**Background**

Plants that handle flammable gas and solvent bring power and control cables into metal enclosures through threaded entries. We need an explosion-proof cable gland for one round, unarmoured cable. It must seal the entry, hold the cable and contain an explosion inside the enclosure. Many entries are fitted out months before their cable arrives.

**Goals**

- Take any cable from 12 to 20 mm in diameter.
- Hold the cable against a steady pull of 20 N per mm of its diameter.
- As delivered, close an entry that has no cable yet, and stand the 30 bar hydraulic test in that state.
- Tighten without twisting the cable. Stand 30 N m on the spanner.
- Works cost under 6 euros, complete, at 20,000 a year.

**Constraints**

- Entry thread M25 x 1.5 to IEC 60423, 15 mm long from the wall's face, with at least eight full threads.
- Fits tapped walls 12 mm thick or more, with at least five full threads engaged, for flameproof enclosures (Ex db, group II, Gb). Also fits plain holes of 25.2 to 25.5 mm in walls of 2 to 8 mm, for increased safety (Ex e).
- Fitters carry 30 and 35 mm open spanners; nothing may need another tool.
- No more than 45 mm may stand out from the wall, because cover plates pass in front.
- IP66 and IP68, outdoors, with oil and salt spray, at -20 to +80 °C.
- The gland's metal must be earthed through its contact with the wall, without a separate wire.

---

**What the entry has to withstand**

Three cases size the gland. The first is tightening. With 30 N m on a thread of about 32 mm, the thrust is roughly T/(0.2 d) = 30/(0.2 x 0.032) = 4.7 kN. The second is the blanked test: 30 bar over a 30 mm passage is 3 x 707 mm² = 2.1 kN. The third is the cable's pull, 400 N at 20 mm and 240 N at 12 mm. Tightening governs the threaded metal, and the smallest cable governs the rubber.

**A screw inside the barrel, not a cap over it**

Something has to squeeze rubber onto the cable. A cap nut over an outside thread is the familiar way. Round a 30.4 mm rubber chamber it needs a 1.25 mm wall, a thread about 0.9 mm deep and another 1.25 mm wall on each side. That makes some 37 mm, too much for a 35 mm spanner, or the rubber loses over 2 mm of diameter. A hollow screw working inside the barrel avoids this. Its M32 x 1.5 thread has the chamber's own diameter as its core, so seal and ring pass straight through it.

The barrel is 34.5 mm across, which leaves 1.25 mm outside the thread. On a 20 mm cable the full thrust gives the rubber a mean pressure of 4,700/412 mm² = 11.4 MPa. The hoop stress is then 11.4 x 16/1.25 = 146 MPa. That is about the least yield strength of leaded brass bar of this size, some 140 MPa. The sum ignores the support of the neighbouring brass, but it would leave no margin. So the bar is bought with a mill certificate for at least 200 MPa, at a higher price, which leaves 37%. The barrel has still to be tested.

**One seal for 12 to 20 mm**

A loose inner sleeve for the thin cables would grip them better. It also means another mould and a part that can be lost or wrongly left out on site. The cost target favours one seal, so I check that one can close far enough.

The seal is a nitrile sleeve of 65 Shore A, 30 mm outside, 20.4 mm in the bore and 16 mm long. Its nose slopes at 40 degrees to the axis and sits on a matching cone in the body. Rubber keeps its volume, so when it is shut in and pushed, it has to close inward. It holds about 5,210 mm³. With the screw fully home on a 12 mm cable, the space up to the throat is about 3,350 mm³. The remaining 1,860 mm³ flows up to 9 mm down the 15.3 mm throat, round the cable, less what bulges out at the back. By volume, the seal therefore closes on 12 mm, but with no travel left.

That result depends on the screw's plain tip, 29 mm across and 3 mm long, which follows the ring into the smooth chamber where the thread can't go. Without it the space grows by about 1,840 mm³, and the rubber would barely fill it.

**Keeping the twist out of the cable**

A screw turning directly on rubber drags the rubber and the cable round. A loose brass ring, 30 x 21 x 1.21 mm, lies between them. The screw's tip slides on it, and the rubber holds it still. The thread's lead angle is under 1 degree, so the rubber's thrust can't unwind it.

**Closing an empty entry**

A rubber skin moulded across the seal would need backing against 30 bar. A separate stopping plug means taking the gland out again. Instead, a brass disc with a stem lies between ring and seal. When the cable comes, the fitter takes off the pressure nut, pushes both out with a finger in the throat and puts the ring back.

A flat disc would leave the seal's bore empty. About 1 kN would then run the screw home and push the seal into the throat, so the screw would have to be set by turns, and a slip would leave the entry unsealed. The stem, 20 mm across and 20 mm long, fills the bore and enters the throat, as a 20 mm cable does. One turn from first touch squeezes the seal by 1.5 mm, 9% of its length. That leaves a space of about 5,240 mm³ for 5,210 mm³ of rubber, so the screw comes up hard and torque sets it.

The disc's rim is 1.7 mm thick and bridges the 2.4 mm from the stem to the screw's bearing edge, 24.8 mm across. Per mm of the stem's edge, 30 bar on the stem bends it with 36 N mm and the tightened rubber with another 36 N mm. It sees 6 x 72/1.7² = 149 MPa, against 200 MPa for the bar.

As the stem stops the screw early, the pressure thread is 15 mm long. With 13 mm, only 2.2 mm of full thread, a turn and a half, would hold the screw.

**Meeting the wall**

A flat rubber washer alone would leave the squeeze to the fitter's arm and keep the brass off the wall. I put a step 28 mm across and 2 mm high inside a 2.5 mm rubber ring. The ring is squeezed 20%, then the step lands on the wall, metal on metal, and makes the earth contact. The ring spreads to a mean of about 34.1 mm, inside the 34.5 mm collar.

Under the step, a 2 mm undercut gives the threading tool its run-out. Then come 12 mm of full thread, which is eight threads. The undercut is 23 mm across over a 20.5 mm throat: a 1.25 mm wall and 85 mm² of brass for the earth path. With only the wall to hold the body, 30 N m on the pressure nut twists this section at about 34 MPa. The cone ends 0.3 mm before the undercut begins, so the two don't thin the wall together.

**Brass bar, strip and two rubber moulds**

Stainless steel would resist salt, but it cuts slowly, and three of the seven pieces are threaded. Leaded brass C360 with nickel plating is cheaper to make. Body, pressure nut and disc are turned from 34.925 mm hexagon bar, a stock size, which already fits a 35 mm spanner. All three use the certified bar, so none can be mixed up. The body's barrel, thread, chamber and cone are cut in one chucking, so they share an axis. The inside thread runs out into the chamber without a groove that could catch the seal or ring. Plating thickens a thread's flanks, so threads are cut with an allowance.

The locknut is turned from hollow hexagon bar, 30 mm across flats. The ring is stamped from C260 strip. Both rubbers are compression moulded in nitrile, which stands oil and the temperature range. The seal's mould parts at the edge of its rear chamfer and the entry ring's at half its thickness, so no flash lies on the seal's nose or on the entry ring's flat faces.

Nothing is bought finished. Bar, strip and rubber compound come in, and plating may go out.

**Putting it together**

1. Stretch the entry ring onto the step, up to the collar.
2. Push the seal into the barrel, nose first.
3. Lay in the disc, stem first, then the ring.
4. Run in the pressure nut until the seal stops it, about one turn from first touch.
5. Spin on the locknut.

**Check against the brief**

- Cable 12 to 20 mm: a 20 mm cable passes, as the tightest bore is 20.4 mm. By volume the rubber closes on 12 mm; how well it seals there is to be tested. Rubber squeezed for months round the stem takes a set, so the test must include aged seals, which also have to let go of the stem.
- Pull, 20 mm cable: to be tested. I estimate 2,500 N against 400 N.
- Pull, 12 mm cable: missed. I estimate 300 N against 240 N, but it could fall to 120 N on a slippery sheath. Thin cables need a clamp nearby. A clamp built onto the pressure nut would not fit, as only 2.4 mm of length is left before the cable goes in. So the gland needs narrower brass rings for thin cables, one at each end of the seal, to shut the rubber in; their bore, thickness, seat on the cone and grip have to be worked out and tested. Like a sleeve, they can be lost or left out, but they need no mould.
- Blanked at 30 bar: the disc is strong enough by the sum above; tightness is to be tested.
- No twist: to be tested.
- 30 N m: to be tested, with a cable in and blanked. The barrel's hoop stress reaches 73% of the bar's least yield strength, and the stem backs the seal as a 20 mm cable does, so the stress is the same when blanked. At least 4 mm of full pressure thread engages, which gives 4,700/286 mm² = 16 MPa in shear.
- Cost: not costed. The three pieces from hexagon bar take about 0.77 kg of brass, before parting off. Bar, returned swarf, machining, plating and moulding have to be priced before release. A stock size of hexagon, free-cutting brass and a single seal serve it. The locknut's bar works against it, as it must be drawn to order. So do the stronger bar, the disc's stem and the rings for thin cables.
- Entry thread: met, 15 mm with eight full threads and none to spare.
- Tapped wall of 12 mm: met. The undercut takes 2 mm and leaves 10 mm, over five full threads after the wall's countersinks.
- Plain holes and walls of 2 to 8 mm: met. Thread and locknut suit walls up to 10 mm.
- Spanners: met for tightening, 34.925 and 30 mm; opening is to be tested. The body is first tightened with 30 N m, which pulls the undercut with 30/(0.2 x 0.025) = 6 kN, or 71 MPa. The pressure nut then turns the body the same way, tighter into its wall, so one 35 mm spanner clamps the cable; in a plain hole the 30 mm one holds the locknut. Opening works the body loose instead, so the nut has to give first, and the body is tightened again before the cable goes in. With the 34 MPa of twist the undercut sees √(71² + 3 x 34²) = 92 MPa, against 200 MPa.
- Length outside the wall: met, 42.6 mm at first touch on the disc, and less when tight.
- Flame transmission, IP66 and IP68, and the temperature range: to be tested.
- Outdoors, with salt spray: not shown. Ordinary nitrile cracks in ozone, so both rubbers need a weather-resistant compound. The plating's thickness has still to be set, and both need exposure tests.
- Earthing: the step gives the contact; its resistance is to be tested. Paint must be cleared from under it.

One more point stays open. On the thicker cables, and round the disc's stem, the back of the seal is squeezed while it lies in the pressure thread. The thread could cut it there, so repeated tightening has to be tested. If it does cut, the seal must be shortened to about 10 mm, to lie in the smooth chamber. That leaves some 2,930 mm³ of rubber, too little to close on 12 mm, so the screw's tip must then be at least 1 mm longer, and the closing worked out again.

The model below still has only the one wide ring. On a thin cable that could let an explosion out, and it holds up the gland's release.

design.py (build123d, millimetres) builds the pieces and their assembly, and ends with product, the parts list, where each made piece names the folder of its shop programs. Its other words: bodies: what moves as one, the first standing still; joints: a tree, each at 0 in the pose drawn; stops: copies that meet at the end of a range; followers: pushed along until they touch; order: each copy with the way it comes from, and how far; show: about six seconds of the product at work; stands: false if it is held, hung or bolted down; mounted: what a wall, door or bench holds; pushed: stays until it is moved on; bends: pressed aside as the other moves; part_of: the larger machine; yearly: how many are made in a year; spec: the ratings, loads, sizes and flows of such a product; tools: tool points with their payload.

FILE: design.py
"""Explosion-proof cable gland M25 x 1.5 for round cable of 12 to 20 mm, put together as sold, with its blanking disc."""
from math import radians, tan

from build123d import *


# Threads, ISO metric fine
PITCH = 1.5
ENTRY_D, ENTRY_L = 25, 15  # M25 x 1.5 to IEC 60423, for a tapped wall or a plain hole of 25.2 to 25.5
ENTRY_CORE = 23.4
PRESSURE_D, PRESSURE_L = 32, 15  # M32 x 1.5, on the nut and in the barrel
LEAD_IN = 1  # chamfer at the tip of an outside thread, and depth of its undercut
UNDERCUT_W = 2  # leaves the entry 8 full threads, as IEC 60079-1 asks
COUNTERSINK = 0.15  # beyond the major diameter of an inside thread

# Hexagons of body and pressure nut
FLATS, CORNERS, HEX_T = 34.925, 38, 4.5  # 1 3/8 inch bar, certified for a yield strength of at least 200 MPa, for a 35 spanner
HEX_BEVEL = 15

# Body, from the barrel's mouth
BARREL_D, BARREL_L, COLLAR_L = 34.5, 17, 3.5
RIM_CHAMFER = 0.4
COLLAR_Z = BARREL_L + HEX_T + COLLAR_L
SHOULDER_D, SHOULDER_L = 28, 2  # a step inside the entry ring: it meets the wall when the ring is squeezed 20%
SHOULDER_Z = COLLAR_Z + SHOULDER_L
BODY_L = SHOULDER_Z + ENTRY_L
CHAMBER_D = 30.4  # the pressure thread's core
CHAMBER_Z = PRESSURE_L + (PRESSURE_D - CHAMBER_D) / 2  # the thread runs out here, with no groove to catch seal or ring
THROAT_D, THROAT_Z, THROAT_R = 20.5, 26.7, 0.5
CONE = 40  # to the axis, on the seal's nose; the seat matches it
SEAT_Z = THROAT_Z - (CHAMBER_D - THROAT_D) / 2 / tan(radians(CONE))

# Pressure nut
TIP_D, TIP_L = 29, 3
TIP_Z = HEX_T + PRESSURE_L
NUT_L = TIP_Z + TIP_L
NUT_BORE, MOUTH_R = 24, 3

# What lies in the chamber
INSERT_D = 30
RING_BORE, RING_T = 21, 1.21  # stock strip
DISC_T = 1.7  # turned in one with its stem; bears 30 bar across the nut's bore
STEM_D, STEM_L = 20, 20  # fills the seal's bore and enters the throat, as the largest cable does
SEAL_BORE, SEAL_L, NOSE_D = 20.4, 16, 22  # 65 Shore A; the slack bore clears the largest cable
HEEL_D, HEEL_L = 28.5, 1.5  # the chamfer at the seal's back
NOSE_L = (INSERT_D - NOSE_D) / 2 / tan(radians(CONE))

# What goes on the entry thread
GASKET_W, GASKET_T, GASKET_R = 2.7, 2.5, 0.8  # the entry ring's section
GASKET_BORE = SHOULDER_D - 0.4  # it is stretched onto the shoulder
LOCK_FLATS, LOCK_CORNERS, LOCK_FACE, LOCK_T = 30, 33, 29.5, 4  # for a 30 spanner

# Places along the axis
PRELOAD = PITCH  # one turn of the nut squeezes the seal 9% and fills the space round the stem; it is drawn as moulded, half into its seat and half into the disc
WALL = 3  # room for the enclosure's wall
SEAL_AT = THROAT_Z - (NOSE_D - THROAT_D) / 2 / tan(radians(CONE)) - SEAL_L + PRELOAD / 2
DISC_AT = SEAL_AT + PRELOAD / 2 - DISC_T
RING_AT = DISC_AT - RING_T
NUT_AT = RING_AT - NUT_L
STROKE = -NUT_AT - HEX_T  # until the nut's head meets the barrel; the seal's nose then lies in the throat, round the smallest cable
LOCK_AT = SHOULDER_Z + WALL
AXIS_HEIGHT = FLATS / 2


def bevel_depth(face, corners):
    return (corners - face) / 2 * tan(radians(HEX_BEVEL))


def hexagon(flats, corners, face, thick):
    """A hexagon on z = 0 with its corners turned off, bevelled on both sides down to a round face."""
    with BuildPart() as part:
        with BuildSketch(Plane.XZ):
            bevel = bevel_depth(face, corners)
            Polygon((0, 0), (face / 2, 0), (corners / 2, bevel), (corners / 2, thick - bevel), (face / 2, thick), (0, thick), align=None)
        revolve(axis=Axis.Z)
        with BuildSketch():
            RegularPolygon(flats / 2, 6, major_radius=False)
        extrude(amount=thick, mode=Mode.INTERSECT)
    return part.part


def rod(d, start, end, mode=Mode.ADD):
    """Adds or cuts a cylinder on the axis of the part that is being built."""
    extrude(Face(Wire.make_circle(d / 2, Plane.XY.offset(start))), amount=end - start, mode=mode)


def rim(part, d, z):
    """The round edge of diameter d at height z."""
    return part.edges().filter_by(GeomType.CIRCLE).filter_by(lambda e: abs(2 * e.radius - d) + abs(e.arc_center.Z - z) < 0.01)


def make_body():
    with BuildPart() as body:
        rod(BARREL_D, 0, COLLAR_Z)
        with Locations((0, 0, BARREL_L)):
            add(hexagon(FLATS, CORNERS, BARREL_D, HEX_T))
        chamfer(rim(body, BARREL_D, 0) + rim(body, BARREL_D, COLLAR_Z), RIM_CHAMFER)
        # Shoulder, undercut and entry thread
        rod(SHOULDER_D, COLLAR_Z, SHOULDER_Z)
        rod(ENTRY_D, SHOULDER_Z + UNDERCUT_W, BODY_L)
        rod(ENTRY_D - 2 * LEAD_IN, SHOULDER_Z, BODY_L)
        chamfer(rim(body, ENTRY_D, BODY_L), LEAD_IN)
        # Pressure thread, chamber, seat and throat
        with BuildSketch(Plane.XZ):
            Polygon((0, 0), (PRESSURE_D / 2, 0), (PRESSURE_D / 2, PRESSURE_L), (CHAMBER_D / 2, CHAMBER_Z), (CHAMBER_D / 2, SEAT_Z),
                    (THROAT_D / 2, THROAT_Z), (THROAT_D / 2, BODY_L), (0, BODY_L), align=None)
        revolve(axis=Axis.Z, mode=Mode.SUBTRACT)
        chamfer(rim(body, PRESSURE_D, 0), COUNTERSINK)
        fillet(rim(body, THROAT_D, THROAT_Z) + rim(body, THROAT_D, BODY_L), THROAT_R)
    return body.part


def make_pressure_nut():
    with BuildPart() as nut:
        add(hexagon(FLATS, CORNERS, BARREL_D, HEX_T))
        # Undercut, pressure thread and tip
        rod(PRESSURE_D - 2 * LEAD_IN, HEX_T, TIP_Z)
        rod(PRESSURE_D, HEX_T + UNDERCUT_W, TIP_Z)
        chamfer(rim(nut, PRESSURE_D, TIP_Z), LEAD_IN)
        rod(TIP_D, TIP_Z, NUT_L)
        # The bell mouth spares the sheath of a bent cable
        rod(NUT_BORE, 0, NUT_L, Mode.SUBTRACT)
        fillet(rim(nut, NUT_BORE, 0), MOUTH_R)
        chamfer(rim(nut, NUT_BORE, NUT_L) + rim(nut, TIP_D, NUT_L), RIM_CHAMFER)
    return nut.part


def make_anti_friction_ring():
    with BuildPart() as ring:
        with BuildSketch():
            Circle(INSERT_D / 2)
            Circle(RING_BORE / 2, mode=Mode.SUBTRACT)
        extrude(amount=RING_T)
    return ring.part


def make_blanking_disc():
    with BuildPart() as disc:
        with BuildSketch():
            Circle(INSERT_D / 2)
        extrude(amount=DISC_T)
        rod(STEM_D, DISC_T, DISC_T + STEM_L)
        chamfer(rim(disc, STEM_D, DISC_T + STEM_L), RIM_CHAMFER)
    return disc.part


def make_cable_seal():
    with BuildPart() as seal:
        with BuildSketch(Plane.XZ):
            Polygon((SEAL_BORE / 2, 0), (HEEL_D / 2, 0), (INSERT_D / 2, HEEL_L), (INSERT_D / 2, SEAL_L - NOSE_L),
                    (NOSE_D / 2, SEAL_L), (SEAL_BORE / 2, SEAL_L), align=None)
        revolve(axis=Axis.Z)
    return seal.part


def make_entry_ring():
    with BuildPart() as ring:
        with BuildSketch(Plane.XZ), Locations((GASKET_BORE / 2, 0)):
            RectangleRounded(GASKET_W, GASKET_T, GASKET_R, align=Align.MIN)
        revolve(axis=Axis.Z)
    return ring.part


def make_locknut():
    with BuildPart() as nut:
        add(hexagon(LOCK_FLATS, LOCK_CORNERS, LOCK_FACE, LOCK_T))
        rod(ENTRY_D, 0, LOCK_T, Mode.SUBTRACT)
        chamfer(rim(nut, ENTRY_D, 0) + rim(nut, ENTRY_D, LOCK_T), COUNTERSINK)
    return nut.part


def on_axis(x):
    return [x, 0, AXIS_HEIGHT]


def place(x):
    """Lays a piece along the gland's axis, with a flat down."""
    return Location(on_axis(x), (0, 90, 30))


def thread(male, d, start, end):
    return {"male": male, "d": d, "pitch": PITCH, "from": [0, 0, start], "to": [0, 0, end]}


def joint(name, kind, moves, travel, **more):
    return {"name": name, "type": kind, "on": "body", "moves": moves, "at": on_axis(0), "axis": [1, 0, 0], "range": travel, "comes_out": True, **more}


def turns(mm):
    """The degrees that a nut turns to travel so far."""
    return 360 * mm / PITCH


if __name__ == "__main__":
    assembly = Compound(children=[
        place(0) * make_body(),  # Body-1
        place(COLLAR_Z) * make_entry_ring(),  # Entry ring-1
        place(SEAL_AT) * make_cable_seal(),  # Cable seal-1
        place(DISC_AT) * make_blanking_disc(),  # Blanking disc-1
        place(RING_AT) * make_anti_friction_ring(),  # Anti-friction ring-1
        place(NUT_AT) * make_pressure_nut(),  # Pressure nut-1
        place(LOCK_AT) * make_locknut(),  # Locknut-1
    ])

# How far each piece travels when the gland is taken apart
NUT_OFF, RING_OFF, DISC_OFF, SEAL_OFF, LOCK_OFF = -89, -75, -75, -42, 18
SLACK = -PITCH  # back to first touch

product = {
    "name": "Explosion-proof brass cable gland M25",
    "yearly": 20000,
    "pieces": {
        "Body": {"folder": "body", "material": "brass C360", "finish": "nickel",
                 "threads": [thread(False, PRESSURE_D, 0, PRESSURE_L), thread(True, ENTRY_D, SHOULDER_Z + UNDERCUT_W, BODY_L)]},
        "Pressure nut": {"folder": "pressure_nut", "material": "brass C360", "finish": "nickel",
                         "threads": [thread(True, PRESSURE_D, HEX_T + UNDERCUT_W, TIP_Z)]},
        "Locknut": {"folder": "locknut", "material": "brass C360", "finish": "nickel", "threads": [thread(False, ENTRY_D, 0, LOCK_T)]},
        "Anti-friction ring": {"folder": "anti_friction_ring", "material": "brass C260", "finish": "nickel"},
        "Blanking disc": {"folder": "blanking_disc", "material": "brass C360", "finish": "nickel"},
        "Cable seal": {"folder": "cable_seal", "material": "rubber NBR", "finish": "black rubber"},
        "Entry ring": {"folder": "entry_ring", "material": "rubber NBR", "finish": "black rubber"},
    },
    "bodies": {"body": ["Body-1", "Entry ring-1"], "pressure nut": ["Pressure nut-1"], "ring": ["Anti-friction ring-1"],
               "disc": ["Blanking disc-1"], "seal": ["Cable seal-1"], "locknut": ["Locknut-1"]},
    "joints": [
        joint("tighten", "screw", "pressure nut", [turns(NUT_OFF), turns(STROKE)], pitch=PITCH),
        joint("ring", "slide", "ring", [RING_OFF, STROKE]),
        joint("disc", "slide", "disc", [DISC_OFF, STROKE]),
        joint("seal", "slide", "seal", [SEAL_OFF, 0], after={"tighten": turns(NUT_OFF), "ring": RING_OFF, "disc": DISC_OFF}),
        # The locknut draws the enclosure's wall onto the entry ring and up to the shoulder; with no wall it meets them itself
        joint("lock", "screw", "locknut", [turns(-WALL), turns(LOCK_OFF)], pitch=PITCH),
    ],
    "followers": [{"joint": "ring", "between": ["Anti-friction ring-1", "Pressure nut-1"], "pushed": True},
                  {"joint": "disc", "between": ["Blanking disc-1", "Anti-friction ring-1"], "pushed": True}],
    "bends": [["Cable seal-1", "Blanking disc-1"]],
    "stops": [{"joint": "tighten", "at": turns(STROKE), "between": ["Pressure nut-1", "Body-1"]},
              {"joint": "lock", "at": turns(-WALL), "between": ["Locknut-1", "Body-1"]}],
    "order": [
        {"put": ["Body-1"]},
        {"put": ["Entry ring-1"], "from": [1, 0, 0], "travel": 20},
        {"put": ["Cable seal-1"], "from": [-1, 0, 0], "travel": 27},
        {"put": ["Blanking disc-1"], "from": [-1, 0, 0], "travel": 34},
        {"put": ["Anti-friction ring-1"], "from": [-1, 0, 0], "travel": 36},
        {"put": ["Pressure nut-1"], "from": [-1, 0, 0], "travel": 45},
        {"put": ["Locknut-1"], "from": [1, 0, 0], "travel": 25},
    ],
    "show": [
        {"move": {"lock": turns(-WALL)}, "seconds": 0.8},
        {"move": {"tighten": turns(SLACK), "ring": SLACK, "disc": SLACK}, "seconds": 1.5},
        {"move": {"tighten": 0, "ring": 0, "disc": 0, "lock": 0}, "seconds": 1},
        {"move": {"tighten": turns(NUT_OFF), "lock": turns(LOCK_OFF)}, "seconds": 1.7},
        {"move": {"ring": RING_OFF, "disc": DISC_OFF, "seal": SEAL_OFF}, "seconds": 1.5},
    ],
    "stands": False,
    "mounted": ["Body-1"],
    "part_of": "explosion-proof enclosure",
    "spec": {
        "mates": [["Body-1", "gland M25", on_axis(SHOULDER_Z), [1, 0, 0]]],
        "swap": {"pull": [-1, 0, 0], "grip": "Body-1", "release": "lock", "live": False, "tools": True},
        "loads": [{"in": "Body-1", "bar": 30}, {"joint": "tighten", "newton_metres": 30},
                  {"on": "Pressure nut-1", "newtons": 400, "way": [-1, 0, 0]}],  # the pull on the largest cable
        "ip": 68, "watts_lost": 0, "grams": 220,
    },
}
